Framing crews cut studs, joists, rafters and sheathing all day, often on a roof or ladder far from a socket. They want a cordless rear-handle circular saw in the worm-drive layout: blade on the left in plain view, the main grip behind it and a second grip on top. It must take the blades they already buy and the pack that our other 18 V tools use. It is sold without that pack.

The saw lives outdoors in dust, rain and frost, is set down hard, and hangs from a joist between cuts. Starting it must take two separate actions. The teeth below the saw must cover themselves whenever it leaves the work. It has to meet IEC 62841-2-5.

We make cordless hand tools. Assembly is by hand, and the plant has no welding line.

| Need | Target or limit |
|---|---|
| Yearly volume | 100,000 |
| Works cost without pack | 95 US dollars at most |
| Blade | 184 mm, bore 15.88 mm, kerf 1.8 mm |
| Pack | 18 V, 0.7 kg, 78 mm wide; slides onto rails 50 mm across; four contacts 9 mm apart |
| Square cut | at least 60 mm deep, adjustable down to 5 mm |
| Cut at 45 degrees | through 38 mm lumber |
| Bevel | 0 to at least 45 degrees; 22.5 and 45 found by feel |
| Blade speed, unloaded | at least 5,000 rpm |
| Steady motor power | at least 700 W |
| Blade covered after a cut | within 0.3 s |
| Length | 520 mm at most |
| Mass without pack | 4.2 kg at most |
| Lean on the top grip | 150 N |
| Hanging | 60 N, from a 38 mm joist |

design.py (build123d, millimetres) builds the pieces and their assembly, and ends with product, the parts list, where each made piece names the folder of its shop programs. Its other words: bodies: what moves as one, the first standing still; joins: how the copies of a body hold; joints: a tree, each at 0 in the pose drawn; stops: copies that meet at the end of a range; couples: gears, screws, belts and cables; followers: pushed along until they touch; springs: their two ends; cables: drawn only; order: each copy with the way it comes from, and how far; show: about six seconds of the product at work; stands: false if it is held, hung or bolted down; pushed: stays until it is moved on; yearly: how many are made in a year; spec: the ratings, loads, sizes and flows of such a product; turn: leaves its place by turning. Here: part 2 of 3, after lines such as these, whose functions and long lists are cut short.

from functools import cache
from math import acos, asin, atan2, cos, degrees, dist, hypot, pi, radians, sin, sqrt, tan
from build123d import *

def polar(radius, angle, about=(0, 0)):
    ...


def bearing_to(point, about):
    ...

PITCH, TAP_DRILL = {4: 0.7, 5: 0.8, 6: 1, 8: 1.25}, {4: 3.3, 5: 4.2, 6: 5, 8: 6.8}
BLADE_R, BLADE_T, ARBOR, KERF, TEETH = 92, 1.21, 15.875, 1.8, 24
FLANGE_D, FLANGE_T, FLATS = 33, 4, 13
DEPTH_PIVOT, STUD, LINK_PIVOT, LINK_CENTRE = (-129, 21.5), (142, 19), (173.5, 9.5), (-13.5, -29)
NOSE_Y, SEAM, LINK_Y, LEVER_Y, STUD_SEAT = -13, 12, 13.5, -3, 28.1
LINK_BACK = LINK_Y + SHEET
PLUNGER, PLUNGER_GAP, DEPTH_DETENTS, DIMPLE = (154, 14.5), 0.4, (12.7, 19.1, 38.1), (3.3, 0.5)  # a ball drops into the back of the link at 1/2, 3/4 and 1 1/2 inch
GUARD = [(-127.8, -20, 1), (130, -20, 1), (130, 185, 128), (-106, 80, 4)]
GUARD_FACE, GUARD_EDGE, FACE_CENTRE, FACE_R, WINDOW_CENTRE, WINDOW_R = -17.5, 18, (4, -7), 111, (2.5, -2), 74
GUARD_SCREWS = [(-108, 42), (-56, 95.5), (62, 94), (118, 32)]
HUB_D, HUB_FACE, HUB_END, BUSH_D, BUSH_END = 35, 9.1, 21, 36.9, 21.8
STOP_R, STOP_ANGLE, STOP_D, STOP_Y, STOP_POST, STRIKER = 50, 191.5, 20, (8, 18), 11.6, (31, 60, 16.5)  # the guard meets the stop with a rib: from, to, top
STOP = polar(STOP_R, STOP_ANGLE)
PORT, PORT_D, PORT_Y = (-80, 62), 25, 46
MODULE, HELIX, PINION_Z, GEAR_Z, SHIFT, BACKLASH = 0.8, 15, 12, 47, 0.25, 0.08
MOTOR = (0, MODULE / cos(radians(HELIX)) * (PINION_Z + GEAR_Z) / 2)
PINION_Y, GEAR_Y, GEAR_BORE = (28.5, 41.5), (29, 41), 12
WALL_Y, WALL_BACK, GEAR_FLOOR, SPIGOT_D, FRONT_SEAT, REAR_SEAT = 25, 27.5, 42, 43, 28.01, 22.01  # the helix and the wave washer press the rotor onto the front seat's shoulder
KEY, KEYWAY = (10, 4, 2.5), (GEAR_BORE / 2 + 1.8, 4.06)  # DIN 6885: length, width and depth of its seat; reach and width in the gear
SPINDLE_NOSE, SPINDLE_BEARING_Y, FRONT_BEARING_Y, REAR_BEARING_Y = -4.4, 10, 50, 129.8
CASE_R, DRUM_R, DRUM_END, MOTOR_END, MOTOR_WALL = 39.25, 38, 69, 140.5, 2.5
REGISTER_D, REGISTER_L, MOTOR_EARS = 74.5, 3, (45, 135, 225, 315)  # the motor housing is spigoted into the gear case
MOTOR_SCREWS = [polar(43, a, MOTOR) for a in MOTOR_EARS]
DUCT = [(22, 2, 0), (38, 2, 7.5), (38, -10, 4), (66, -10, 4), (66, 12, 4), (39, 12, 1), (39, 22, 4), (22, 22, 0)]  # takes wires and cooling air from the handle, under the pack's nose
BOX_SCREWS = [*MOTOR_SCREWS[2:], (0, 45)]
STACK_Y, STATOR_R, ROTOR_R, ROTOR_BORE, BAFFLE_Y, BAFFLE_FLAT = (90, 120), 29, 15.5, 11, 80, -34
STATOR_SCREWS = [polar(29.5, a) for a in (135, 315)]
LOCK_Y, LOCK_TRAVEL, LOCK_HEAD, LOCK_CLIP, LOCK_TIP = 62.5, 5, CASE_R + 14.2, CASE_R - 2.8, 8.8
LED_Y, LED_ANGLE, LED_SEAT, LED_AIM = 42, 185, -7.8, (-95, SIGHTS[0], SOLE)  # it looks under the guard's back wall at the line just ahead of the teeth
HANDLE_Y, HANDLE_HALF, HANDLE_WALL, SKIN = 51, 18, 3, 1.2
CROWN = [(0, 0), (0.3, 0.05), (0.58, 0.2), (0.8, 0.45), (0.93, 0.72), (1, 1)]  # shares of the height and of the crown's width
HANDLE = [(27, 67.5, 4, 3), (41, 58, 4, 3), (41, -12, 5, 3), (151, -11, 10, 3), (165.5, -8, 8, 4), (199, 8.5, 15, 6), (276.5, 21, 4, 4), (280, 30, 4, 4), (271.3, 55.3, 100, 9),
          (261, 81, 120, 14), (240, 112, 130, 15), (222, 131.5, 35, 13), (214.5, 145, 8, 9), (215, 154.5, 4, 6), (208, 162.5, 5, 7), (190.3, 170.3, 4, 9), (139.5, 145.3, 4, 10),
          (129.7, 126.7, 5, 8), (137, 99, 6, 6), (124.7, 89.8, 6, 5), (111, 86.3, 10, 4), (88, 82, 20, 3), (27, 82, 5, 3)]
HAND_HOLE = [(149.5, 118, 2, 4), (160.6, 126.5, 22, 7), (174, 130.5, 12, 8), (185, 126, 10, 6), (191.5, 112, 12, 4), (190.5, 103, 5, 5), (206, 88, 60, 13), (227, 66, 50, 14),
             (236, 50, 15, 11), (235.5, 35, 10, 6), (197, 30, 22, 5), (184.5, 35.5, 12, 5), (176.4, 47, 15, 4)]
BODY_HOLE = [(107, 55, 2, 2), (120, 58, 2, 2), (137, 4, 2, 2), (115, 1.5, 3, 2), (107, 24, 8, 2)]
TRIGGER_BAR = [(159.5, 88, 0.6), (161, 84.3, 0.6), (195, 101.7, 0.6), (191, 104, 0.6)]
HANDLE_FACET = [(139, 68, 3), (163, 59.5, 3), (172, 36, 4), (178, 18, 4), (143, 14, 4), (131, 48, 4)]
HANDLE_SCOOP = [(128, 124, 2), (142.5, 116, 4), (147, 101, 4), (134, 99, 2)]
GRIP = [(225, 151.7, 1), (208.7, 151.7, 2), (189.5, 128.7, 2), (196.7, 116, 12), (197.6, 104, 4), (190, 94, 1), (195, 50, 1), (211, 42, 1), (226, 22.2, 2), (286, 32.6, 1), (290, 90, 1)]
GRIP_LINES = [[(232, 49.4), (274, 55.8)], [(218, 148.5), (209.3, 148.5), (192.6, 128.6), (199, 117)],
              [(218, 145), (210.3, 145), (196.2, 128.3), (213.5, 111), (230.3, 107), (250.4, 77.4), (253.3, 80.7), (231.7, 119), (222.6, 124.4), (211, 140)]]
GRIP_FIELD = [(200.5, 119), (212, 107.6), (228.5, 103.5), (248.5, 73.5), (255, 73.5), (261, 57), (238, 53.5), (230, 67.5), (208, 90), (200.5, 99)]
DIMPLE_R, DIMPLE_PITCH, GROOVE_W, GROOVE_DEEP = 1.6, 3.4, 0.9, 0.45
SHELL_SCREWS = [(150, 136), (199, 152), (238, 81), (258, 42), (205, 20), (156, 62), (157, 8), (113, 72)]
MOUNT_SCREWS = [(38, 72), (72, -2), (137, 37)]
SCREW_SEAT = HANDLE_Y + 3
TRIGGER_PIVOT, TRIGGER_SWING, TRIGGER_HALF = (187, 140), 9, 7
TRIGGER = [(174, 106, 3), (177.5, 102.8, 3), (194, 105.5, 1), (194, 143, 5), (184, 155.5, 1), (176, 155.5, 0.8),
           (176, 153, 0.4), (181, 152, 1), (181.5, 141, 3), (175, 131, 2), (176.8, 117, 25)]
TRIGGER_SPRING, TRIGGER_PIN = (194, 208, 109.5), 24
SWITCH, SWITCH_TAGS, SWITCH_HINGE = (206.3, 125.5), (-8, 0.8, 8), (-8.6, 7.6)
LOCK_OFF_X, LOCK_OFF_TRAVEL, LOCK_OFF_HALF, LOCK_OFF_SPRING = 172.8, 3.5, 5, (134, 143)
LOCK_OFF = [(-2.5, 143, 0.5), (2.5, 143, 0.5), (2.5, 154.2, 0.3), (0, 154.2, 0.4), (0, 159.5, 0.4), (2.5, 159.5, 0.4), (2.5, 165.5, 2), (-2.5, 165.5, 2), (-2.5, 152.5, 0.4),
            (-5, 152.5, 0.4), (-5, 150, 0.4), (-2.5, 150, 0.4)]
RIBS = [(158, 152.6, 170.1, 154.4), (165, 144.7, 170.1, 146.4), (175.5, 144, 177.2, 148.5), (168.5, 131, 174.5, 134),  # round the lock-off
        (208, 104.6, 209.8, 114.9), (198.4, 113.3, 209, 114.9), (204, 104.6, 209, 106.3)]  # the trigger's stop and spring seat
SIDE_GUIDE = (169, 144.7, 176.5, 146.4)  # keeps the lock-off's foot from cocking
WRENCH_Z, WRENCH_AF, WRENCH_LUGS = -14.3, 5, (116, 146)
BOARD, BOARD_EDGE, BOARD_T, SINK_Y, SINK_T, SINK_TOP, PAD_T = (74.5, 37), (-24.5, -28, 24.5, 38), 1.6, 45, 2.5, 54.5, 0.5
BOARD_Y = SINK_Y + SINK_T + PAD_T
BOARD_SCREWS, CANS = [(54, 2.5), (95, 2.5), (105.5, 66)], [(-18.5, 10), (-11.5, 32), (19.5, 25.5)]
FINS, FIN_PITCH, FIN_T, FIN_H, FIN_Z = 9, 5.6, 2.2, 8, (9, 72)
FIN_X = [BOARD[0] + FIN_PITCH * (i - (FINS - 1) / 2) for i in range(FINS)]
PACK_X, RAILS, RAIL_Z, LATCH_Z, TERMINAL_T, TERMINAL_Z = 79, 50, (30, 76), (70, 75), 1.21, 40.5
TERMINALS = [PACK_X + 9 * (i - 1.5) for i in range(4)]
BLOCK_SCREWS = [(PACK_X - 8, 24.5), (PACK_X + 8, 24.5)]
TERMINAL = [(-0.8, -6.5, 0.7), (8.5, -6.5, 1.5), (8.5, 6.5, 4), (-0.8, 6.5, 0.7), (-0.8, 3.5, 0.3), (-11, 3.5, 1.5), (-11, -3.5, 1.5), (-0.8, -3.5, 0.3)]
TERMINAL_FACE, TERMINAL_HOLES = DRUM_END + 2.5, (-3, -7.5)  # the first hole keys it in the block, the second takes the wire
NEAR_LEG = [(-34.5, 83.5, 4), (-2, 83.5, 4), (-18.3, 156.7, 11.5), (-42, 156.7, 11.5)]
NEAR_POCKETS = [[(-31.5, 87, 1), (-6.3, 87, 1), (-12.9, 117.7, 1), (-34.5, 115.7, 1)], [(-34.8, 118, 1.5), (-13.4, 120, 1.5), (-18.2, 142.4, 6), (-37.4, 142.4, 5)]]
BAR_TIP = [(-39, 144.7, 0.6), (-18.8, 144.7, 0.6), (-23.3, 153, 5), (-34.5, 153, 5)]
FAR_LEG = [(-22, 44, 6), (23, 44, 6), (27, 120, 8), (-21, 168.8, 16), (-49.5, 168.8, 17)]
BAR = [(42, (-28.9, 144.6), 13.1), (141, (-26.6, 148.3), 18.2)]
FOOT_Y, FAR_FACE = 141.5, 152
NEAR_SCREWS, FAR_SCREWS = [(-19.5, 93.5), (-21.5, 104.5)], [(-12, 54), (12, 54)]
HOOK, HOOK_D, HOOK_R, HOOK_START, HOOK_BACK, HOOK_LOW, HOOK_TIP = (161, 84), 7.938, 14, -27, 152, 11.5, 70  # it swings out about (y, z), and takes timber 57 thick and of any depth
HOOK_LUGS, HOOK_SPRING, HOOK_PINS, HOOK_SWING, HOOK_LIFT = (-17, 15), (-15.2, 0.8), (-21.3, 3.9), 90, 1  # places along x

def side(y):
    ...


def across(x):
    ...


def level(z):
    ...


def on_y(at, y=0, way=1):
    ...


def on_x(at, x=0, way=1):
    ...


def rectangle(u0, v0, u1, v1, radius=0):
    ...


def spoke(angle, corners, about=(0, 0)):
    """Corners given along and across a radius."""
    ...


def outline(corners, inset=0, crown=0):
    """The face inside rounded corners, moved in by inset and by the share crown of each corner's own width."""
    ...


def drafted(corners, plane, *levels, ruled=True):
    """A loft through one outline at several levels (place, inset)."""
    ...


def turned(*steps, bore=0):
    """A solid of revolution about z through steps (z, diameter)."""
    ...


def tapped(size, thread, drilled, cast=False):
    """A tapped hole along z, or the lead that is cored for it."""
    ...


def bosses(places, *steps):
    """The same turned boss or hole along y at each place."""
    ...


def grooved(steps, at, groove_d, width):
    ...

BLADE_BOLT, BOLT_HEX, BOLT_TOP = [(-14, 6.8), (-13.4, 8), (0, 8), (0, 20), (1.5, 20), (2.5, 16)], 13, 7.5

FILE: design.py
def make_blade_bolt():
    with BuildPart() as bolt:
        add(turned(*BLADE_BOLT))
        with BuildSketch(level(BOLT_TOP)):
            RegularPolygon(BOLT_HEX / 2, 6, major_radius=False)
        extrude(amount=BLADE_BOLT[-1][0] - BOLT_TOP)
        with BuildSketch(level(BOLT_TOP)):
            RegularPolygon(WRENCH_AF / 2 + 0.03, 6, major_radius=False)
        extrude(amount=-4.5, mode=Mode.SUBTRACT)
    return bolt.part

def port_bores():
    return turned((WALL_Y - 4, 20.4), (PORT_Y + 12, 19.6)), on_x((0, PORT_Y)) * turned((0, 18.2), (35, 19.2))


def make_dust_port():
    """An elbow that swivels in the back wall"""
    with BuildPart() as port:
        add(turned((WALL_Y - 3.2, PORT_D - 1), (WALL_Y - 2.7, PORT_D), (WALL_Y - 1.35, PORT_D), (WALL_Y - 1.35, 23.9), (WALL_Y - 0.05, 23.9), (WALL_Y - 0.05, PORT_D), (WALL_BACK + 1.55, PORT_D),
                   (WALL_BACK + 1.65, 31), (WALL_BACK + 3.8, 31), (WALL_BACK + 4, PORT_D), (PORT_Y + 13, PORT_D), (PORT_Y + 14.3, PORT_D - 3), (PORT_Y + 14.8, 0)))
        add(on_x((0, PORT_Y)) * turned((0, 24), (33, 23.4), (34, 22)))
        add(port_bores(), mode=Mode.SUBTRACT)
    return port.part


# Gear case and drive

def gear_room():
    return bosses([(0, 0)], (WALL_Y, 42.4), (GEAR_FLOOR, 41), (GEAR_FLOOR, 11.5), (GEAR_FLOOR + 9.5, 10.4)) + bosses([MOTOR], (WALL_Y, 28), (FRONT_BEARING_Y - 3, 26.4), (FRONT_BEARING_Y - 3, 22.6), (FRONT_BEARING_Y - 0.4, 22))


def led_place():
    x, z = polar(CASE_R, LED_ANGLE, MOTOR)
    return Location(Plane((x, LED_Y, z), z_dir=Vector(LED_AIM) - (x, LED_Y, z)))


def led_boss():
    """A rib inside the drum, and its hollow. Its top is square to the lamp: the drill starts there, and the lamp's flange seats on it."""
    seat = led_place() * Pos(0, 0, LED_SEAT)
    x, y, z = seat.position
    aim = bearing_to(LED_AIM[::2], (x, z))
    rib = drafted(spoke(aim, rectangle(-2, -3.5, 12, 3.5, 2.5), (x, z)), side, (WALL_BACK, -0.6), (y + 8, 0.2)).split(Plane(seat))
    return rib & on_y(MOTOR) * ring(0, 2 * CASE_R - 2, DRUM_END), on_y(polar(1.2, aim, (x, z))) * turned((WALL_Y, 4.6), (y - 6, 3.6))


def case_holes(cast):
    return [on_y(at, y, way) * tapped(*thread, cast) for places, y, way, thread in CASE_TAPS for at in places] + bosses(GUARD_SCREWS, (SEAM, 3 if cast else 4.5), (WALL_BACK, 4.2 if cast else 4.5))


def make_gear_case(cast=False):
    with BuildPart() as case:
        add(drafted(GUARD, side, (SEAM, 0), (WALL_Y, -0.35)))
        add(drafted(GUARD, side, (SEAM, 2.4), (WALL_Y, 3.05)), mode=Mode.SUBTRACT)
        add(drafted(rectangle(-150, -30, 150, GUARD_EDGE), side, (SEAM, -0.4), (WALL_Y, 0)), mode=Mode.SUBTRACT)
        with BuildSketch(side(WALL_Y)):  # the guard's back wall
            add(outline(GUARD, -0.4))
            add(outline(rectangle(-150, -30, 150, GUARD_EDGE - 0.3)), mode=Mode.SUBTRACT)
            add(outline([(-126, -9.5, 2), (-108, -1.5, 20), (-99, 8, 10), (-96, 22, 0), (-119, 22, 0), (-129, 2.5, 10)]))  # chip deflector
            add(outline([(114, 46, 0), (139, 45, 6), (153, 22, 10), (153, 8, 0), (125, 8, 3), (120, 25, 0)]))  # tail
            add(outline([(20, -12, 0), (80, -9, 6), (84, 20, 0), (20, 20, 0)]))
            add(outline([(-61, -13, 7), (-46, -17.5, 7), (-20, -12, 0), (-20, 14, 0), (-36, 14, 0)]))  # carries the guard's stop
            Circle(23.9)
            with Locations(MOTOR):
                Circle(CASE_R + 1)
            with Locations(*MOTOR_SCREWS):
                Circle(6)
        extrude(amount=WALL_Y - WALL_BACK)
        add(bosses([MOTOR], (WALL_BACK, 2 * CASE_R + 1.1), (DRUM_END, 2 * CASE_R)) + bosses(MOTOR_SCREWS, (WALL_BACK, 9.8), (DRUM_END, 8.6)))
        add([drafted(spoke(angle, rectangle(CASE_R - 1, -3, 43, 3), MOTOR), side, (WALL_BACK, -0.55), (DRUM_END, 0)) for angle in MOTOR_EARS])
        add([drafted(spoke(angle, rectangle(0, -1.4, reach, 1.4), STOP), side, (WALL_BACK, 0), (WALL_BACK + 6.5, 0.3)) for angle, reach in ((12, 17), (52, 23))])
        add(bosses([MOTOR], (WALL_BACK, 2 * CASE_R - 7.6), (WALL_BACK + 0.6, 2 * CASE_R - 6.6), (DRUM_END, 2 * CASE_R - 4.4)), mode=Mode.SUBTRACT)
        add(bosses([(0, 0)], (WALL_BACK, 47.6), (GEAR_FLOOR + 2, 46.8), (GEAR_FLOOR + 3, 44.8), (GEAR_FLOOR + 3, 18.6), (GEAR_FLOOR + 13, 18))
            + bosses([(-24.3, -0.8), (24.3, -0.8)], (WALL_BACK, 6.6), (GEAR_FLOOR + 2, 5.6)))
        add(bosses([MOTOR], (WALL_BACK, 34.7), (DRUM_END - 1.5, 33.4)) + bosses(BOX_SCREWS[2:], (WALL_BACK, 9), (WALL_Y + 15, 8.2)))  # bearing tower
        add(led_boss()[0])
        add(bosses(GUARD_SCREWS, (SEAM, 8.4), (WALL_Y, 9.1)) + bosses([STOP], (STOP_Y[1], STOP_POST), (WALL_Y, STOP_POST + 0.5), (WALL_Y, 9.8), (WALL_BACK + 7.5, 9.2)))
        add([on_y(at) * turned((LINK_BACK, d), (WALL_Y, d + 0.5), (STUD_SEAT, d)) for at, d in ((STUD, 16), (PLUNGER, 13))])
        add(bosses(MOUNT_SCREWS, (WALL_Y - 7, 9.9), (WALL_Y, 10.4), (WALL_BACK, 10.4), (HANDLE_Y - HANDLE_HALF, 10)))
        add(gear_room() + bosses([MOTOR], (FRONT_BEARING_Y - 0.4, 26.1), (DRUM_END, 27.6)) + bosses([PORT], (WALL_Y, PORT_D + 0.4), (WALL_BACK, PORT_D + 0.7)), mode=Mode.SUBTRACT)
        add([*case_holes(cast), led_boss()[1]], mode=Mode.SUBTRACT)
        if not cast:
            add(bosses([(0, 0)], (WALL_Y, SPIGOT_D), (WALL_Y + 3.5, SPIGOT_D), (WALL_Y + 3.5, 12), (GEAR_FLOOR + 10, 12)) + bosses(NEAR_SCREWS, (WALL_Y, 4.5), (WALL_BACK, 4.5))
                + bosses([MOTOR], (FRONT_BEARING_Y - 1, 22), (FRONT_BEARING_Y, 22), (FRONT_BEARING_Y, FRONT_SEAT), (DRUM_END, FRONT_SEAT)), mode=Mode.SUBTRACT)
            add(on_y(MOTOR, DRUM_END, -1) * ring(60, REGISTER_D, REGISTER_L + 0.3), mode=Mode.SUBTRACT)
            add([on_x((LOCK_Y, MOTOR[1]), 0, -1) * turned((10, 5.2), (45, 5.2)), on_x((HANDLE_Y, MOTOR[1])) * turned((30, 4), (45, 4)), led_place() * turned((LED_SEAT, 5.1), (5, 5.1))], mode=Mode.SUBTRACT)
    return case.part


CASE_TAPS = [(BOX_SCREWS, WALL_Y, 1, (4, 9, 11.5)), ([STOP], STOP_Y[1], 1, (5, 10.5, 13)), (MOTOR_SCREWS, DRUM_END, -1, (5, 13, 16)),
             (MOUNT_SCREWS, HANDLE_Y - HANDLE_HALF, -1, (5, 10.3, 12.5)), ([STUD, PLUNGER], STUD_SEAT, -1, (8, 11.6, 12.1))]  # places, face, way, (size, thread, drilled)
BOX_NOSE, BOX_FLANGE, BOX_END, BOX_LIP = 4.2, WALL_Y - 3, WALL_Y + 3, 25


def make_bearing_box(cast=False):
    stock, y = 0.4 * cast, SPINDLE_BEARING_Y
    with BuildPart() as box:
        with BuildSketch(level(BOX_FLANGE)):
            Circle(23.8)
            with Locations((0, -MOTOR[1])):
                Circle(18)
            for x, z in BOX_SCREWS:
                SlotCenterPoint((x / 2, -z / 2), (x, -z), 11)
            with Locations(*[(x, -z) for x, z in BOX_SCREWS]):
                Circle(2.25, mode=Mode.SUBTRACT)
            with Locations((0, -BOX_SCREWS[2][1] - 6.1)):
                Rectangle(8, 2, mode=Mode.SUBTRACT)  # flat for the gate
        extrude(amount=WALL_Y - BOX_FLANGE)
        add(turned((BOX_NOSE, HUB_D + stock), (BOX_FLANGE, HUB_D + 2.8 * stock), (BOX_FLANGE, SPIGOT_D), (WALL_Y, SPIGOT_D - 0.04 + 2 * stock), (BOX_END, SPIGOT_D - 0.04 + stock)))
        if cast:
            add(turned((BOX_NOSE, BOX_LIP - 1.1), (y + stock, BOX_LIP - 0.4), (y + stock, 28.2), (BOX_END, 29.6)), mode=Mode.SUBTRACT)
        else:
            add(turned((BOX_NOSE, BOX_LIP), (y, BOX_LIP), (y, 30), (y + 7, 30), (y + 7, 31.4), (y + 8.3, 31.4), (y + 8.3, 30), (BOX_END, 30)), mode=Mode.SUBTRACT)
            with BuildSketch(level(HUB_FACE - 1.7)):
                Circle(20)
                Circle(16.5, mode=Mode.SUBTRACT)
            extrude(amount=1.6, mode=Mode.SUBTRACT)
    return box.part


def gear_teeth(count, shift, hand, y0, y1):
    """Helical involute teeth; the first stands on x at y0."""
    pitch_r = MODULE / cos(radians(HELIX)) * count / 2
    pressure = atan2(tan(radians(20)), cos(radians(HELIX)))
    base, tip, root = pitch_r * cos(pressure), pitch_r + MODULE * (1 + shift), pitch_r - MODULE * (1.25 - shift)
    half = (pi / 2 + 2 * shift * tan(radians(20)) - BACKLASH / MODULE) / count + tan(pressure) - pressure
    foot = max(base, root)
    flank = [(r, degrees(half - tan(acos(base / r)) + acos(base / r))) for r in [foot + (tip - foot) * (k / 4) ** 1.5 for k in range(5)]]
    with BuildSketch() as section:
        with BuildLine():
            for angle in [360 / count * i for i in range(count)]:
                for way in (-1, 1):
                    Spline(*[polar(r, angle + way * a) for r, a in flank])
                    if root < base:
                        Line(polar(root, angle + way * flank[0][1]), polar(base, angle + way * flank[0][1]))
                ThreePointArc(*[polar(tip, angle + way * flank[-1][1]) for way in (-1, 0, 1)])
                Line(polar(root, angle + flank[0][1]), polar(root, angle + 360 / count - flank[0][1]))
        make_face()
    return Solid.extrude_linear_with_rotation(level(y0) * section.face(), (0, 0, y0), (0, 0, y1 - y0), hand * degrees((y1 - y0) * tan(radians(HELIX)) / pitch_r))


def tip_d(count, shift):
    return MODULE * (count / cos(radians(HELIX)) + 2 + 2 * shift)


def make_output_gear():
    with BuildPart() as gear:
        add(gear_teeth(GEAR_Z, -SHIFT, -1, *GEAR_Y))
        with BuildSketch(level(GEAR_Y[0])):
            Circle(GEAR_BORE / 2)
            Rectangle(*KEYWAY, align=(Align.MIN, Align.CENTER))
        extrude(amount=GEAR_Y[1] - GEAR_Y[0], mode=Mode.SUBTRACT)
    return gear.part


SPINDLE = [(SPINDLE_NOSE, ARBOR - 1), (SPINDLE_NOSE + 0.5, ARBOR - 0.03), (SPINDLE_BEARING_Y + 0.3, ARBOR - 0.03), (SPINDLE_BEARING_Y + 0.3, 17.01), (SPINDLE_BEARING_Y + 7, 17.01), (SPINDLE_BEARING_Y + 7, 20),
           (GEAR_Y[0], 20), (GEAR_Y[0], GEAR_BORE + 0.03), (GEAR_Y[1] + 0.3, GEAR_BORE + 0.03), (GEAR_Y[1] + 0.3, 8), (GEAR_FLOOR + 8, 8), (GEAR_FLOOR + 8.5, 7)]
SPINDLE_TAP = (8, 17, 21)  # left-hand, so that the blade's drag tightens the bolt

def make_spindle():
    with BuildPart() as spindle:
        add(turned(*SPINDLE))
        with Locations((0, FLATS / 2 + 3, SPINDLE_BEARING_Y + 0.2), (0, -FLATS / 2 - 3, SPINDLE_BEARING_Y + 0.2)):
            Box(20, 6, 20, align=(Align.CENTER, Align.CENTER, Align.MAX), mode=Mode.SUBTRACT)
        with BuildSketch(across(GEAR_BORE / 2 - KEY[2])):
            with Locations((0, sum(GEAR_Y) / 2 + 0.4)):
                SlotOverall(KEY[0], KEY[1], rotation=90)
        extrude(amount=3, mode=Mode.SUBTRACT)
        add(Pos(0, 0, SPINDLE_NOSE) * tapped(*SPINDLE_TAP), mode=Mode.SUBTRACT)
    return spindle.part

FAN_Y, FAN_BORE, FAN_GRIP = 67, 12.5, 6.5  # the shaft is knurled where the fan grips it
ROTOR_GRIP = STACK_Y[0] + 10  # the rotor is tight up to here, and only guided behind
MOTOR_SHAFT = [(PINION_Y[1], 8.2), (FRONT_BEARING_Y, 8.2), (FRONT_BEARING_Y, 12.01), (FRONT_BEARING_Y + 8, 12.01), (FRONT_BEARING_Y + 8, 15), (FAN_Y, 15), (FAN_Y, FAN_BORE), (STACK_Y[0], FAN_BORE),
               (STACK_Y[0], ROTOR_BORE + 0.03), (ROTOR_GRIP, ROTOR_BORE + 0.03), (ROTOR_GRIP, ROTOR_BORE - 0.02), (REAR_BEARING_Y, ROTOR_BORE - 0.02),
               (REAR_BEARING_Y, 8.008), (REAR_BEARING_Y + 6.5, 8.008), (REAR_BEARING_Y + 7, 7)]


def make_motor_shaft():
    with BuildPart() as shaft:
        add(turned(*MOTOR_SHAFT))
        add(gear_teeth(PINION_Z, SHIFT, 1, *PINION_Y))
        add(on_x((0, LOCK_Y)) * turned((-8, 4.2), (8, 4.2)), mode=Mode.SUBTRACT)  # for the spindle lock
    return shaft.part


def make_fan():
    with BuildPart() as fan:
        add(turned((FAN_Y, 18), (DRUM_END, 18.2), (DRUM_END, 66), (DRUM_END + 2, 66), (DRUM_END + 2, 18.2), (STACK_Y[0], 17.2), bore=FAN_BORE - 0.08))
        add(turned((FAN_Y + FAN_GRIP, FAN_BORE + 0.1), (STACK_Y[0], FAN_BORE + 0.6)), mode=Mode.SUBTRACT)
        with BuildSketch(level(DRUM_END + 2)):
            with PolarLocations(25, 15):
                Rectangle(15, 1.5)
        extrude(amount=BAFFLE_Y - DRUM_END - 3, taper=1)
    return fan.part


def skirt_sector():
    return drafted([(0, 0, 0), (*polar(70, 2), 0), (*polar(70, 41), 0)], level, (DRUM_END, 0.2), (BAFFLE_Y, 0))


def make_baffle():
    """Its skirt shuts the duct off from the fan's outlet, and its tab shuts the duct's mouth where the handle doesn't."""
    tab = drafted(DUCT, side, (DRUM_END, MOTOR_WALL + 0.2), (DRUM_END + 2, MOTOR_WALL + 0.2)) & drafted(rectangle(0, -20, 46, 30), side, (DRUM_END, 0), (BAFFLE_Y, 0))
    with BuildPart() as baffle:
        add([turned((DRUM_END, 70.4), (BAFFLE_Y, 70)) & skirt_sector(), on_y(MOTOR).inverse() * tab])
        add(turned((DRUM_END, 67.6), (BAFFLE_Y, 67.3)), mode=Mode.SUBTRACT)
        add(turned((BAFFLE_Y, 70), (BAFFLE_Y + 2, 70), bore=44))
        split(bisect_by=across(BAFFLE_FLAT))  # room for the gate's vestige
        with Locations(*[(x, -z) for x, z in STATOR_SCREWS]):
            add(turned((BAFFLE_Y + 2, 10.4), (STACK_Y[0], 10)))
            add(turned((BAFFLE_Y, 7.4), (STACK_Y[0] - 2, 7.1), (STACK_Y[0] - 2, 3.9), (STACK_Y[0], 3.9)), mode=Mode.SUBTRACT)
    return baffle.part


LOCK_PIN = [(LOCK_TIP, 3.9), (LOCK_TIP + 3.7, 3.9), (LOCK_TIP + 4.05, 5), (LOCK_HEAD, 5), (LOCK_HEAD, 11), (LOCK_HEAD + 1.6, 11), (LOCK_HEAD + 2.4, 9)]


def make_lock_pin():
    return grooved(LOCK_PIN, LOCK_CLIP - 0.75, 4, 0.75)


def motor_room(wall):
    end = MOTOR_END - wall
    return (bosses([MOTOR], (DRUM_END, 2 * (DRUM_R - wall)), (end - 3 + wall / 2, 2 * (DRUM_R - wall) - 2.4), (end, 2 * (DRUM_R - wall) - 8.4 + wall))[0]
            + drafted(DUCT, side, (DRUM_END, wall), (end - 8, wall + 1.1)))


def exhaust_slots():
    return [drafted([(*polar(r, a + b, MOTOR), 0) for r, b in ((33, -5), (40, -5), (40, 5), (33, 5))], side, (DRUM_END, 0), (BAFFLE_Y - 1.5, 0.5)) for a in (68, 83, 98, 113, 158, 173, 188, 203, 248, 263, 278, 293)]


def make_motor_housing(moulded=False):
    floor = MOTOR_END - MOTOR_WALL
    stator_screws = [(x, MOTOR[1] + z) for x, z in STATOR_SCREWS]
    spigot = on_y(MOTOR, DRUM_END, -1) * turned((0, REGISTER_D - 0.05 + 0.7 * moulded), (REGISTER_L, REGISTER_D - 0.05 + 0.5 * moulded))
    with BuildPart() as housing:
        add(motor_room(0))
        add([drafted(spoke(angle, [(34, -11, 0), (49, -7.5, 4), (49, 7.5, 4), (34, 11, 0)], MOTOR), side, (DRUM_END, 0), (DRUM_END + 5, 0.1)) for angle in MOTOR_EARS])
        add(drafted(rectangle(31, -6, 39, 3), side, (DRUM_END, 0), (DRUM_END + 5, 0)))  # ties the last ear to the duct
        add([Solid.make_loft([(side(y) * outline(spoke(angle, rectangle(34, v - half, reach, v + half), MOTOR))).outer_wire() for y, reach, half in ((DRUM_END + 4, 46, 1), (DRUM_END + 28, 36.5, 0.75))])
             for angle in MOTOR_EARS for v in (-6.6, 6.6)][:-1] + bosses(FAR_SCREWS, (floor, 8.6), (FOOT_Y - 0.05, 8.4)))  # gussets; the duct is the last one
        add([spigot & drafted(spoke(angle, rectangle(0, -6.5, 50, 6.5), MOTOR), side, (DRUM_END, 0), (DRUM_END - REGISTER_L, 0.1)) for angle in MOTOR_EARS])
        add([motor_room(MOTOR_WALL), *bosses([MOTOR], (DRUM_END - REGISTER_L, 2 * (DRUM_R - MOTOR_WALL) + 0.2), (DRUM_END, 2 * (DRUM_R - MOTOR_WALL)))], mode=Mode.SUBTRACT)
        add(bosses([MOTOR], (REAR_BEARING_Y - 0.5, 27), (floor, 27.4)) + bosses(stator_screws, (STACK_Y[1], 7), (floor + 1, 7.4)) + bosses(FAR_SCREWS, (floor - 10, 7.8), (floor + 1, 8.2)))
        with Locations(on_y(MOTOR)):
            for angle in (45, 90, 180, 225, 270):  # ribs that centre the stator
                rib = [(STATOR_R + 0.25, STACK_Y[0] + 6), (STATOR_R, STACK_Y[1]), (STATOR_R - 3, STACK_Y[1]), (STATOR_R - 3.2, floor + 1), (33, floor + 1), (35.5, floor - 3), (36.2, STACK_Y[0] + 2)]
                add((drafted([(*p, 0) for p in rib], side, (-2, 0), (2, 0)) & drafted(rectangle(0, -0.7, 40, 0.7), level, (STACK_Y[0], 0), (MOTOR_END, -0.45))).rotate(Axis.Z, -angle))
        add(bosses([MOTOR], (REAR_BEARING_Y - 0.5, 21.6 if moulded else REAR_SEAT), (floor, 21.4 if moulded else REAR_SEAT)) + bosses(MOTOR_SCREWS, (DRUM_END, 5.4), (DRUM_END + 5, 5.6)), mode=Mode.SUBTRACT)
        add(bosses(stator_screws, (STACK_Y[1], 2.95), (floor + 0.5, 2.65)) + bosses(FAR_SCREWS, (floor - 8, 3.3), (FOOT_Y, 3.5)) + exhaust_slots(), mode=Mode.SUBTRACT)
        with BuildSketch(side(MOTOR_END)):  # air inlets
            with Locations(MOTOR):
                with PolarLocations(19.7, 18):
                    SlotOverall(7.5, 2.6)
        extrude(amount=MOTOR_WALL, mode=Mode.SUBTRACT)
    return housing.part


# Handles, trigger and electrics

def left_of_parting(height):
    return side(HANDLE_Y - height)


def other_hand(shape):
    return shape.mirror(side(HANDLE_Y))


@cache
def handle_half(under=0):
    """The solid left half of the handle, or all that lies so far under its skin."""
    def crowned(corners, out):
        return drafted(corners, left_of_parting, *[(g * (HANDLE_HALF - under), out * (under + 0.4 * g), out * f) for g, f in CROWN], ruled=False)

    return crowned(HANDLE, 1).cut(crowned(HAND_HOLE, -1), crowned(BODY_HOLE, -1))


def grip_zone():
    return drafted(GRIP, left_of_parting, (-1, 0), (HANDLE_HALF + 1, -0.4))


def posts(places, *steps):
    """Bosses or holes from the parting into the left shell."""
    return [on_y(at, HANDLE_Y, -1) * turned(*steps) for at in places]


def shell_notches():
    """Openings in the rim for trigger, lock-off, the lamp's wires and the wrench."""
    wrench = [(HANDLE_Y - h, WRENCH_Z + z, 0) for h, z in ((0, -2.65), (1.53, -2.65), (3.06, 0), (1.53, 2.65), (0, 2.65))]
    return [drafted([(174.9, 135, 0), (174.9, 120, 0), (186.5, 103.3, 0), (198, 104.3, 0), (198, 122, 0), (190, 135, 0)], left_of_parting, (0, 0), (TRIGGER_HALF + 0.3, 0.13)),
            drafted(rectangle(LOCK_OFF_X - 2.7, 155, LOCK_OFF_X + 2.7, 166), left_of_parting, (0, -0.1), (LOCK_OFF_HALF + 0.25, 0)),
            drafted(rectangle(39, MOTOR[1] - 2, 46, MOTOR[1] + 2), left_of_parting, (0, 0), (2, 0.1)), *[drafted(wrench, across, (x - 4, 0), (x + 4, 0)) for x in WRENCH_LUGS],
            on_x((HANDLE_Y, WRENCH_Z), WRENCH_LUGS[1]) * turned((-1.15, 0), (-1, WRENCH_AF + 2.6), (1, WRENCH_AF + 2.6), (1.15, 0))]  # it squeezes the O-ring onto the wrench


def counterbores():
    return bosses(SHELL_SCREWS, (SCREW_SEAT, 8.4), (DRUM_END + 1, 9)) + bosses(MOUNT_SCREWS, (SCREW_SEAT, 10), (DRUM_END + 1, 10.6))


def inside_shell(features):
    return Part().fuse(*features) & handle_half(2)


@cache
def plain_shell():
    """The left shell without its screw bosses; the right one is its mirror image."""
    deep = HANDLE_HALF
    with BuildPart() as shell:
        add([handle_half(), drafted(TRIGGER_BAR, left_of_parting, (0, 0), (7, 0.15), (8, 0.8)),
             *[drafted(rectangle(x - 2.8, WRENCH_Z - 5.7, x + 2.8, -10, 0.8), left_of_parting, (0, 0), (5.8, 0.15)) for x in WRENCH_LUGS]])
        add([handle_half(HANDLE_WALL), (grip_zone() + drafted(HANDLE_SCOOP, left_of_parting, (deep - 9, 0.3), (deep + 1, 0))) - handle_half(SKIN),
             drafted(HANDLE_FACET, left_of_parting, (deep - 0.9, 2.2), (deep + 0.1, 0))], mode=Mode.SUBTRACT)
        add(inside_shell([drafted(rectangle(*rib), left_of_parting, (0, 0), (deep, -0.17)) for rib in RIBS] + [drafted(rectangle(*SIDE_GUIDE), left_of_parting, (LOCK_OFF_HALF + 0.15, 0), (deep, -0.12))]
                         + posts([TRIGGER_PIVOT], (TRIGGER_HALF + 0.2, 7.8), (deep, 8.1))
                         + posts([(SWITCH[0], SWITCH[1] + z) for z in (-4.75, 4.75)], (0.2, 2.2), (3.25, 2.25), (3.25, 4.2), (deep, 4.6))))
        add(shell_notches() + posts([TRIGGER_PIVOT], (0, 4.1), (TRIGGER_PIN / 2 + 0.3, 4.1)), mode=Mode.SUBTRACT)
    return shell.part


def shell_vents():
    """The fan draws air in here, and down between the fins of the heat sink."""
    return [drafted(rectangle(x + 1.3, FIN_Z[1] - 17, x + FIN_PITCH - 1.3, FIN_Z[1], 1.2), left_of_parting, (HANDLE_HALF - 4, -0.1), (HANDLE_HALF, 0)) for x in FIN_X[:-2]]


def make_left_shell():
    deep, sink = HANDLE_HALF, HANDLE_Y - SINK_Y
    with BuildPart() as shell:
        add([plain_shell(), inside_shell(posts(SHELL_SCREWS, (0, 8), (deep, 8.5)) + posts(MOUNT_SCREWS, (0, 10.6), (deep, 11)) + posts(BOARD_SCREWS, (sink, 6), (deep, 6.4)))])
        add(posts(SHELL_SCREWS, (0, 3.5), (14, 3.25)) + posts(MOUNT_SCREWS, (0, 5.8), (deep, 5.4)) + posts(BOARD_SCREWS, (sink, 2.4), (15, 2.25)) + shell_vents(), mode=Mode.SUBTRACT)
    return shell.part


def shell_windows():
    """The room under the lips of the rails, and openings for the motor's wires and air, the terminals and the pack's latch."""
    rails = [rectangle(PACK_X + i * 20.5 - 2, RAIL_Z[0] + 3, PACK_X + i * 20.5 + 2, RAIL_Z[1] + 0.5) for i in (-1, 1)]
    windows = [rectangle(46.5, -6, 62.5, 9, 1.5), rectangle(TERMINALS[0] - 3, TERMINAL_Z - 6, TERMINALS[-1] + 3, TERMINAL_Z + 6, 1.5), rectangle(PACK_X - 10, LATCH_Z[0], PACK_X + 10, LATCH_Z[1], 1)]
    return [drafted(rail, side, (DRUM_END - 4, -0.2), (DRUM_END + 4, 0)) for rail in rails] + [drafted(window, side, (DRUM_END - 4, -0.1), (DRUM_END, 0)) for window in windows]


def make_right_shell():
    deep = HANDLE_HALF
    rails = [drafted(rectangle(PACK_X + i * (RAILS / 2 - 3) - 3, RAIL_Z[0], PACK_X + i * (RAILS / 2 - 3) + 3, RAIL_Z[1], 1), side, (DRUM_END - 1, 0), (DRUM_END + 6.5, 0.15)) for i in (-1, 1)]
    with BuildPart() as shell:
        add([other_hand(plain_shell()), *rails,
             other_hand(inside_shell(posts(SHELL_SCREWS, (0, 12.4), (deep, 13)) + posts(MOUNT_SCREWS, (0, 14.4), (deep, 15)) + posts(BLOCK_SCREWS, (deep - 9, 6), (deep, 6.3))))])
        add([*counterbores(), *shell_windows(), *bosses(SHELL_SCREWS, (HANDLE_Y, 4.6), (SCREW_SEAT, 4.6)), *bosses(MOUNT_SCREWS, (HANDLE_Y, 5.5), (SCREW_SEAT, 5.5)),
             *bosses(BLOCK_SCREWS, (DRUM_END - 9, 2.25), (DRUM_END, 2.45))], mode=Mode.SUBTRACT)
    return shell.part


@cache
def grip_pattern():
    """The grooves and the field of dimples, as the rubber that they take away."""
    with BuildSketch(side(HANDLE_Y)) as grooves:
        for line in GRIP_LINES:
            for a, b in zip(line, line[1:]):
                SlotCenterPoint(((a[0] + b[0]) / 2, (a[1] + b[1]) / 2), b, GROOVE_W)
    field = outline([(*p, 0) for p in GRIP_FIELD])
    spots = [(200 + DIMPLE_PITCH * (i + k % 2 / 2), 54 + DIMPLE_PITCH * 0.87 * k) for i in range(20) for k in range(26)]
    hits = [handle_half().find_intersection_points(Axis((x, 0, z), (0, 1, 0)))[0] for x, z in spots if field.is_inside((x, z))]
    dimples = [Solid.make_sphere(DIMPLE_R, Plane(point + normal * (DIMPLE_R - GROOVE_DEEP), x_dir=normal, z_dir=normal.cross(Vector(0, 0, 1)))) for point, normal in hits]
    return [extrude(grooves.sketch, HANDLE_HALF + 1, (0, -1, 0), mode=Mode.PRIVATE) - handle_half(GROOVE_DEEP), *dimples]


@cache
def make_left_grip():
    with BuildPart() as grip:
        add(handle_half() & grip_zone())
        add([handle_half(SKIN), *grip_pattern()], mode=Mode.SUBTRACT)
    return grip.part


def make_right_grip():
    return other_hand(make_left_grip()).cut(*counterbores())


def trigger_hollow():
    return drafted([(177, 107, 1), (179, 105.5, 1), (191.6, 107.6, 1), (191.6, 134.5, 1), (180.5, 134.5, 1), (177.8, 130.5, 2), (179.2, 117, 20)], side, (HANDLE_Y + TRIGGER_HALF, 0), (HANDLE_Y - TRIGGER_HALF + 2.2, 0.2)) \
        + drafted([(183.3, 144.3, 0.5), (190.2, 144.3, 0.5), (183.1, 153, 0.5)], side, (HANDLE_Y + TRIGGER_HALF, 0), (HANDLE_Y - TRIGGER_HALF + 2.2, 0.2))


def make_trigger():
    with BuildPart() as trigger:
        add(drafted(TRIGGER, left_of_parting, (-TRIGGER_HALF, 0.5), (0.8 - TRIGGER_HALF, 0.1), (0, 0), (TRIGGER_HALF - 0.8, 0.1), (TRIGGER_HALF, 0.5)))
        add(on_x((HANDLE_Y, TRIGGER_SPRING[2]), TRIGGER_SPRING[0] - 1) * turned((0, 3.8), (3.5, 3.2)))  # peg for the spring
        add([trigger_hollow(), *posts([TRIGGER_PIVOT], (-TRIGGER_HALF, 4.45), (0, 4.25), (TRIGGER_HALF, 4.45))], mode=Mode.SUBTRACT)
    return trigger.part


def make_lock_off():
    """Pressed, it brings its notch in front of the trigger's finger."""
    with BuildPart() as button:
        add(drafted(LOCK_OFF, side, (-LOCK_OFF_HALF, 0.07), (0, 0), (LOCK_OFF_HALF, 0.07)))
        add(turned((LOCK_OFF_SPRING[1] - 2.5, 2.6), (LOCK_OFF_SPRING[1] + 1, 3.1)))
        add([drafted(rectangle(-1, 145, 1, 152, 0.6), side, (way * LOCK_OFF_HALF, 0), (way, 0.07)) for way in (-1, 1)], mode=Mode.SUBTRACT)
    return button.part


def handle_gap():
    """The room for the hand between the legs of the top handle."""
    return drafted([(41.2, 0, 0), (FOOT_Y + 0.55, 0, 0), (FOOT_Y - 1.35, 180, 0), (43.8, 180, 0)], across, (-70, 0), (50, 0))


def bar(wall=0, start=0, end=0):
    (y0, p0, r0), (y1, p1, r1) = BAR
    return Solid.make_loft([Wire.make_circle(r - wall, side(y).shift_origin((p[0], y, p[1]))) for y, p, r in ((y0 + start, p0, r0), (y1 + end, p1, r1))])


def bar_tip():
    """The end of the bar's hollow, in the head of the near leg."""
    return drafted(BAR_TIP, side, (WALL_BACK + 3, 0.25), (46, 0))

def hook_bore():
    return on_x(HOOK) * turned((HOOK_START, 8.5), (HOOK_LUGS[1] + 4, 8.15))


def hook_seat():
    """Two V notches take the hook's cross pin, stowed and open; the quarters left standing are its stops. Stowed, the pin stands upright, so that an anvil reaches under it."""
    land = 1.5 - HOOK_LIFT
    vee = [(0, 1.5 * sqrt(2), 0), (1.5 * sqrt(2) - land, land, 0), (1.75, -4, 0), (-1.75, -4, 0), (land - 1.5 * sqrt(2), land, 0)]
    with BuildPart() as seat:
        add(turned((-3, 15.7), (3.5, 16)))
        add([drafted(vee, plane, (-9, 0), (9, 0)) for plane in (side, across)] + [drafted(rectangle(0, 0, way, -way), level, (-4, 0), (land, 0)) for way in (-9, 9)], mode=Mode.SUBTRACT)
    return on_x(HOOK, HOOK_PINS[0]) * seat.part


def hook_gap():
    """The way through the leg's rim for the slide that forms the notches."""
    y, z = HOOK
    return drafted([(FOOT_Y + 2.6, z - 8.6, 0), (y + 8.6, z - 8.6, 8.5), (y + 8.6, z + 8.6, 8.5), (FOOT_Y + 2.6, z + 8.6, 0)], across, (-50, -0.35), (HOOK_LUGS[0], 0))

def make_top_handle():
    y, z = HOOK
    lug = drafted([(FOOT_Y + 1.5, z - 19.5, 0), (y + 9, z - 6.5, 8.5), (y + 9, z + 6.5, 8.5), (FOOT_Y + 1.5, z + 22, 0)], across, (-30, 0), (30, 0))
    with BuildPart() as handle:
        add([drafted(NEAR_LEG, side, (WALL_BACK, 1.8), (WALL_BACK + 1.5, 0.3), (45, 0)), drafted(FAR_LEG, side, (FOOT_Y - 2, 0), (FAR_FACE - 1, 0.25), (FAR_FACE, 1.2))])
        add(handle_gap(), mode=Mode.SUBTRACT)
        add(bar())
        with BuildPart(mode=Mode.SUBTRACT):  # pockets, less their ribs and bosses
            add([drafted(pocket, side, (WALL_BACK, 0), (40.3, 0.3)) for pocket in NEAR_POCKETS] + [drafted(FAR_LEG, side, (FOOT_Y + 2.6, 3.1), (FAR_FACE, 2.9))])
            add(bosses(NEAR_SCREWS, (WALL_BACK, 8), (41, 8.5)), mode=Mode.SUBTRACT)
            add([drafted(rectangle(-50, z, 30, z + 1.8), side, (FAR_FACE, 0), (FOOT_Y, -0.15)) for z in (64, 83, 105, 127)], mode=Mode.SUBTRACT)
        add(hook_gap(), mode=Mode.SUBTRACT)
        add([lug & drafted(rectangle(x - 1.8, z - 25, x + 1.8, z + 25), side, (FOOT_Y, -0.2), (y + 10, 0.1)) for x in HOOK_LUGS] + [hook_seat()])
        add([bar(2.8, 2.2, 11.5), bar_tip(), hook_bore()] + bosses(NEAR_SCREWS, (WALL_BACK, 3.5), (39.5, 3.25)) + bosses(FAR_SCREWS, (FOOT_Y - 1, 4.6), (FOOT_Y + 4, 4.7)), mode=Mode.SUBTRACT)
    return handle.part


def make_rafter_hook():
    y, z = HOOK
    with BuildPart() as hook:
        with BuildLine() as path:
            FilletPolyline((HOOK_START, y, z), (HOOK_BACK, y, z), (HOOK_BACK, y, HOOK_LOW), (HOOK_TIP, y, HOOK_LOW), radius=HOOK_R)
        with BuildSketch(Plane((HOOK_START, y, z), z_dir=(1, 0, 0))):
            Circle(HOOK_D / 2)
        sweep(path=path.line)
        add([Pos(x, y, z) * turned((-5, 3), (5, 3)) for x in HOOK_PINS], mode=Mode.SUBTRACT)
    return hook.part


def terminals():
    return [on_x((TERMINAL_FACE, TERMINAL_Z), x - TERMINAL_T / 2) * make_terminal() for x in TERMINALS]


def make_terminal_block():
    """It is moulded round the terminals."""
    face = TERMINAL_FACE
    with BuildPart() as block:
        add(drafted(rectangle(PACK_X - 18, RAIL_Z[0], PACK_X + 18, TERMINAL_Z + 9, 1.5), side, (DRUM_END, 0), (face, 0.1)))
        add(drafted(rectangle(PACK_X - 13, 19.5, PACK_X + 13, RAIL_Z[0] + 2, 3), side, (DRUM_END, 0), (face, 0.1)))
        add(drafted(rectangle(PACK_X - 17.5, RAIL_Z[0] + 0.5, PACK_X + 17.5, RAIL_Z[0] + 2.5, 0.6), side, (face, 0), (face + 8.5, 0.15)))  # the pack's end stop
        add([drafted(rectangle(x - 2.4, TERMINAL_Z - 5.3, x + 2.4, TERMINAL_Z + 5.3, 1), side, (DRUM_END, 0), (DRUM_END - 3, 0.1)) for x in TERMINALS])
        add(terminals() + bosses(BLOCK_SCREWS, (DRUM_END, 3.3), (face, 3.3)), mode=Mode.SUBTRACT)
    return block.part


def make_terminal():
    with BuildPart() as blade:
        with BuildSketch():
            add(outline(TERMINAL))
            with Locations(*[(x, 0) for x in TERMINAL_HOLES]):
                Circle(1.3, mode=Mode.SUBTRACT)
        extrude(amount=TERMINAL_T)
    return blade.part


def board_plate(thickness, margin):
    x0, z0, x1, z1 = BOARD_EDGE
    with BuildPart() as plate:
        extrude(outline(rectangle(x0 - margin, -z1 - margin, x1 + margin, -z0 + margin, 2 * margin)), thickness, (0, 0, 1))
    return plate.part


def make_controller():
    return board_plate(BOARD_T, 0)


def make_thermal_pad():
    return board_plate(PAD_T, 0.5)


def round_board(*levels):
    """A loft through levels (y, margin round the board)."""
    return drafted(rectangle(*[BOARD[i % 2] + edge for i, edge in enumerate(BOARD_EDGE)], 0.5), side, *[(y, -margin) for y, margin in levels])


def tray_room():
    return round_board((SINK_Y + SINK_T, 0.6), (SINK_TOP, 1.05))


def make_heat_sink():
    """A finned tray, in which the board is potted."""
    with BuildPart() as tray:
        add(round_board((SINK_Y, 2.8), (SINK_TOP, 2.55)))
        add([drafted(spoke(angle, rectangle(-3.5, -3.5, 5, 3.5, 1), at), side, (SINK_Y, 0), (SINK_Y + SINK_T, 0.1)) for at, angle in zip(BOARD_SCREWS, (90, 90, 180))])
        add([drafted(rectangle(x - FIN_T / 2, FIN_Z[0], x + FIN_T / 2, FIN_Z[1], 1), side, (SINK_Y, 0), (SINK_Y - FIN_H, 0.35)) for x in FIN_X])
        add([tray_room(), *bosses(BOARD_SCREWS, (SINK_Y, 3.2), (SINK_Y + SINK_T, 3.5))], mode=Mode.SUBTRACT)
    return tray.part


def make_potting():
    """It covers all copper and all parts but the cans."""
    with BuildPart() as potting:
        add(tray_room() & round_board((BOARD_Y + BOARD_T, 2), (SINK_TOP - 0.3, 2)))
        add(bosses([(BOARD[0] + x, BOARD[1] + z) for x, z in CANS], (BOARD_Y, 8.4), (SINK_TOP, 8.4)), mode=Mode.SUBTRACT)
    return potting.part


# wire, outside diameter, working coils, free and fitted length
SPRINGS = {"trigger": (0.6, 5.5, 7, 17.5, TRIGGER_SPRING[1] - TRIGGER_SPRING[0]), "lock_off": (0.5, 4.5, 5, 10.5, LOCK_OFF_SPRING[1] - LOCK_OFF_SPRING[0]), "lock": (0.6, 7.4, 5, 19, LOCK_HEAD - CASE_R - 0.15),
           "hook": (1.6, 12, 5, 24, HOOK_SPRING[1] - HOOK_SPRING[0])}


def make_spring(name):
    wire, outer, _, _, fitted = SPRINGS[name]
    return ring(outer - 2 * wire, outer, fitted)


# Bought parts

def ring(bore, outside, width):
    return turned((0, outside), (width, outside), bore=bore)


def make_screw(kind, d, length):
    head, high = {"pan": {4: (8, 3.1), 5: (9.5, 3.7)}.get(d), "button": {5: (9.5, 2.75), 8: (14, 4.4)}.get(d), "tapping": (1.9 * d, 0.83 * d)}[kind]
    point = [(-length, 0.2 * d), (0.8 * d - length, d)] if kind == "tapping" else [(-length, d - 1.1), (0.55 - length, d)]
    crown = [(0.15 * high, head), (0.5 * high, 0.87 * head), (0.8 * high, 0.65 * head), (high, 0.42 * head)] if kind == "button" else [(0.5 * high, head), (0.8 * high, 0.83 * head), (high, 0.6 * head)]
    with BuildPart() as screw:
        add(turned(*point, (0, d), (0, head), *crown))
        with BuildSketch(level(high)):
            if kind == "button":
                RegularPolygon(0.31 * d, 6, major_radius=False)
            else:
                Rectangle(0.5 * head, 0.2 * d)
                Rectangle(0.2 * d, 0.5 * head)
        extrude(amount=-0.55 * high, mode=Mode.SUBTRACT)
    return screw.part


def make_set_screw(d, length):
    with BuildPart() as screw:
        add(turned((-length, d - 1.2), (0.6 - length, d), (0, d)))
        with BuildSketch():
            RegularPolygon(d / 4, 6, major_radius=False)
        extrude(amount=-0.39 * length, mode=Mode.SUBTRACT)
    return screw.part


def make_nut(d, flats, high, collar=0):
    with BuildPart() as nut:
        with BuildSketch():
            RegularPolygon(flats / 2, 6, major_radius=False)
        extrude(amount=high)
        add(turned((0, flats), (0.08 * flats, 1.2 * flats), (high - 0.08 * flats, 1.2 * flats), (high, flats)), mode=Mode.INTERSECT)
        if collar:
            add(turned((high, 0.94 * flats), (high + collar, 0.8 * flats)))
        Hole(d / 2)
    return nut.part


def make_lever_screw():
    with BuildPart() as screw:
        add([make_nut(5, 13, 5.3), turned((-10, 6.9), (-9.45, 8), (2, 8))])
        with BuildSketch(level(5.3)):
            RegularPolygon(2.5, 6, major_radius=False)
        extrude(amount=-3.5, mode=Mode.SUBTRACT)
    return screw.part


def make_carriage_bolt():
    with BuildPart() as bolt:
        with Locations((0, 0, -7.4)):
            Sphere(10.9)
        split(bisect_by=Plane.XY)
        Box(6, 6, 4, align=(Align.CENTER, Align.CENTER, Align.MAX))
        add(turned((-20, 4.8), (-19.4, 6), (-5, 6), (-5, 5.35), (0, 5.35)))
    return bolt.part


def make_thumb_screw():
    with BuildPart() as screw:
        add(turned((-14, 4), (-13.5, 5), (0, 5), (0, 12), (9, 12), (10, 10)))
        with PolarLocations(6.2, 16):
            Cylinder(0.6, 10, align=(Align.CENTER, Align.CENTER, Align.MIN), mode=Mode.SUBTRACT)
    return screw.part


def make_e_clip(groove, outside, thick):
    with BuildPart() as clip:
        with BuildSketch():
            Circle(outside / 2)
            Circle(groove / 2, mode=Mode.SUBTRACT)
            Polygon((0, 0), (0.36 * groove, 0.4 * groove), (outside, 0.45 * groove), (outside, -0.45 * groove), (0.36 * groove, -0.4 * groove), align=None, mode=Mode.SUBTRACT)
        extrude(amount=thick)
    return clip.part


def make_circlip(groove, wide, lug, thick, way=1):
    """DIN 471 on a shaft (way 1) or DIN 472 in a bore (way -1), with its gap at -y."""
    r = groove / 2
    with BuildPart() as clip:
        with BuildSketch():
            Circle(r + (way > 0) * lug)
            Circle(r - (way < 0) * lug, mode=Mode.SUBTRACT)
            with BuildSketch(mode=Mode.SUBTRACT):  # the ring thins toward its lugs
                Circle(2 * r if way > 0 else 0.1)
                with Locations((0, 0.2 * way * wide)):
                    Circle(r + 0.8 * way * wide, mode=Mode.SUBTRACT if way > 0 else Mode.ADD)
                Rectangle(2.7 * lug, 2 * r, align=(Align.CENTER, Align.MAX), mode=Mode.SUBTRACT)
            Rectangle(0.9 * lug, 2 * r, align=(Align.CENTER, Align.MAX), mode=Mode.SUBTRACT)
            with Locations(*[(x, -sqrt((r + way * lug / 2) ** 2 - x * x)) for x in (-0.9 * lug, 0.9 * lug)]):
                Circle(0.21 * lug, mode=Mode.SUBTRACT)
        extrude(amount=thick)
    return clip.part


def make_spring_pin():
    with BuildPart() as pin:
        add(turned((-8, 2.6), (-7.4, 3), (7.4, 3), (8, 2.6), bore=1.8))
        Box(0.36, 3, 16, align=(Align.CENTER, Align.MIN, Align.CENTER), mode=Mode.SUBTRACT)
    return pin.part


def make_wave_washer():
    rims = [Edge.make_spline([(*polar(r, a), 0.45 + 0.45 * cos(radians(3 * a))) for a in range(0, 360, 10)], periodic=True) for r in (8.9, 10.8)]
    with BuildPart() as washer:
        extrude(Face.make_surface_from_curves(*rims), 0.3, (0, 0, 1))
    return washer.part


def make_race(bore, outside, width, outer):
    """A motor bearing's ring. The balls, drawn as one ring, are what holds the outer race along the shaft."""
    middle = (bore + outside) / 2
    with BuildPart() as race:
        add(ring(middle + 0.2, outside, width) if outer else ring(bore, middle - 0.2, width))
        with Locations((0, 0, width / 2)):
            Torus(middle / 2, 2 if outer else 1.98, mode=Mode.SUBTRACT if outer else Mode.ADD)
    return race.part


def make_needle_cup():
    with BuildPart() as cup:
        Cylinder(6.02, 8)  # drawn oversize; its seat sizes it
        fillet(cup.edges().filter_by(GeomType.CIRCLE), 0.4)
        Cylinder(5.5, 7, mode=Mode.SUBTRACT)
        Hole(4.3)
    return cup.part


def make_needles():
    with BuildPart() as needles:
        Cylinder(5.125, 6.8)
        Hole(4.45)
        with PolarLocations(4.75, 15):
            Cylinder(0.74, 5.8)
    return needles.part


def make_key():
    with BuildPart() as key:
        with BuildSketch():
            SlotOverall(KEY[0], KEY[1])
        extrude(amount=KEY[1])
    return key.part


PLUNGERS = {5: (12, 3, 0.9, 0.8), 8: (16, 4.5, 1.5, 1.2)}  # length, ball, stroke, slot


def make_plunger_body(d):
    length, ball, _, slot = PLUNGERS[d]
    with BuildPart() as body:
        add(turned((-length, TAP_DRILL[d]), (PITCH[d] / 2 - length, d), (-PITCH[d] / 2, d), (0, TAP_DRILL[d])))
        add(turned((-0.62 * length, ball + 0.1), (-0.18, ball + 0.1), (-0.18, ball - 0.08), (0, ball - 0.08)), mode=Mode.SUBTRACT)
        with Locations((0, 0, -length)):
            Box(10, slot, 2.3 * slot, mode=Mode.SUBTRACT)
    return body.part


def make_plunger_ball(d):
    _, ball, stroke, _ = PLUNGERS[d]
    with BuildPart() as sphere:
        with Locations((0, 0, stroke - ball / 2)):
            Sphere(ball / 2)
    return sphere.part


def make_hall_plug():
    with BuildPart() as plug:
        Box(12, 4, 14, align=(Align.CENTER, Align.CENTER, Align.MIN))
        with GridLocations(1.5, 0, 6, 1):
            Hole(0.5)
    return plug.part


def make_stator():
    y0, y1 = STACK_Y
    with BuildPart() as stator:
        add(turned((y0 - 7, 46), (y0 - 5, 48), (y0, 48), (y0, 2 * STATOR_R), (y1, 2 * STATOR_R), (y1, 48), (y1 + 7, 48), bore=2 * ROTOR_R + 1))  # coils and stack
        with BuildSketch(level(y0)):
            with Locations(*[(x, -z) for x, z in STATOR_SCREWS]):
                Circle(3.8)
        extrude(amount=y1 - y0)
        with BuildSketch(level(y0 - 7)):
            with Locations(*[(x, -z) for x, z in STATOR_SCREWS]):
                Circle(1.95)
            with PolarLocations(20, 6):
                Rectangle(10, 4)
        extrude(amount=y1 - y0 + 14, mode=Mode.SUBTRACT)  # air passes between the six coils
    return stator.part


def make_rotor():
    return turned((STACK_Y[0], 2 * ROTOR_R), (STACK_Y[1], 2 * ROTOR_R), (STACK_Y[1], 22), (STACK_Y[1] + 2, 22), (STACK_Y[1] + 2, 30), (STACK_Y[1] + 5.5, 30), bore=ROTOR_BORE)  # stack, sensor magnet


def make_switch():
    with BuildPart() as switch:
        with BuildSketch():
            add(outline(rectangle(-9.9, -2.9, 9.9, 7.3, 0.6)))
            with GridLocations(9.5, 0, 2, 1):
                Circle(1.175, mode=Mode.SUBTRACT)
        extrude(amount=6.4)
        with Locations((*SWITCH_HINGE, 3.2)):
            Cylinder(0.65, 3.8, mode=Mode.SUBTRACT)
        with Locations((-2.5, 5.9, 3.2)):
            Box(2.9, 2.8, 2.1, mode=Mode.SUBTRACT)  # the plunger's guide
    return switch.part


def make_switch_lever():
    with BuildPart() as lever:
        with Locations(Location((*SWITCH_HINGE, 3.2), (0, 0, 12.5))):
            Cylinder(0.6, 3.6)
            Box(16, 0.3, 3.6, align=(Align.MIN, Align.CENTER, Align.CENTER))
        add(on_y((-2.5, 3.2)) * turned((6.3, 2), (8.85, 2)))  # plunger
    return lever.part


def make_switch_tags():
    with BuildPart() as tags:
        with Locations(*[(x, -6.1, 3.2) for x in SWITCH_TAGS]):
            Box(0.5, 6.4, 3.2)
        add(on_x((-7.1, 3.2)) * turned((-9, 1.6), (9, 1.6)), mode=Mode.SUBTRACT)
    return tags.part


def make_led():
    with BuildPart() as led:
        add(turned((0, 5.8), (1, 5.8), (1, 5), (6.1, 5), (7.4, 4.3), (8.3, 2.4), (8.6, 0)))
        with Locations((-1.27, 0, -2), (1.27, 0, -2)):
            Box(0.5, 0.5, 4)
    return led.part


def make_o_ring(bore, cord):
    with BuildPart() as seal:
        Torus((bore + cord) / 2, cord / 2)
    return seal.part
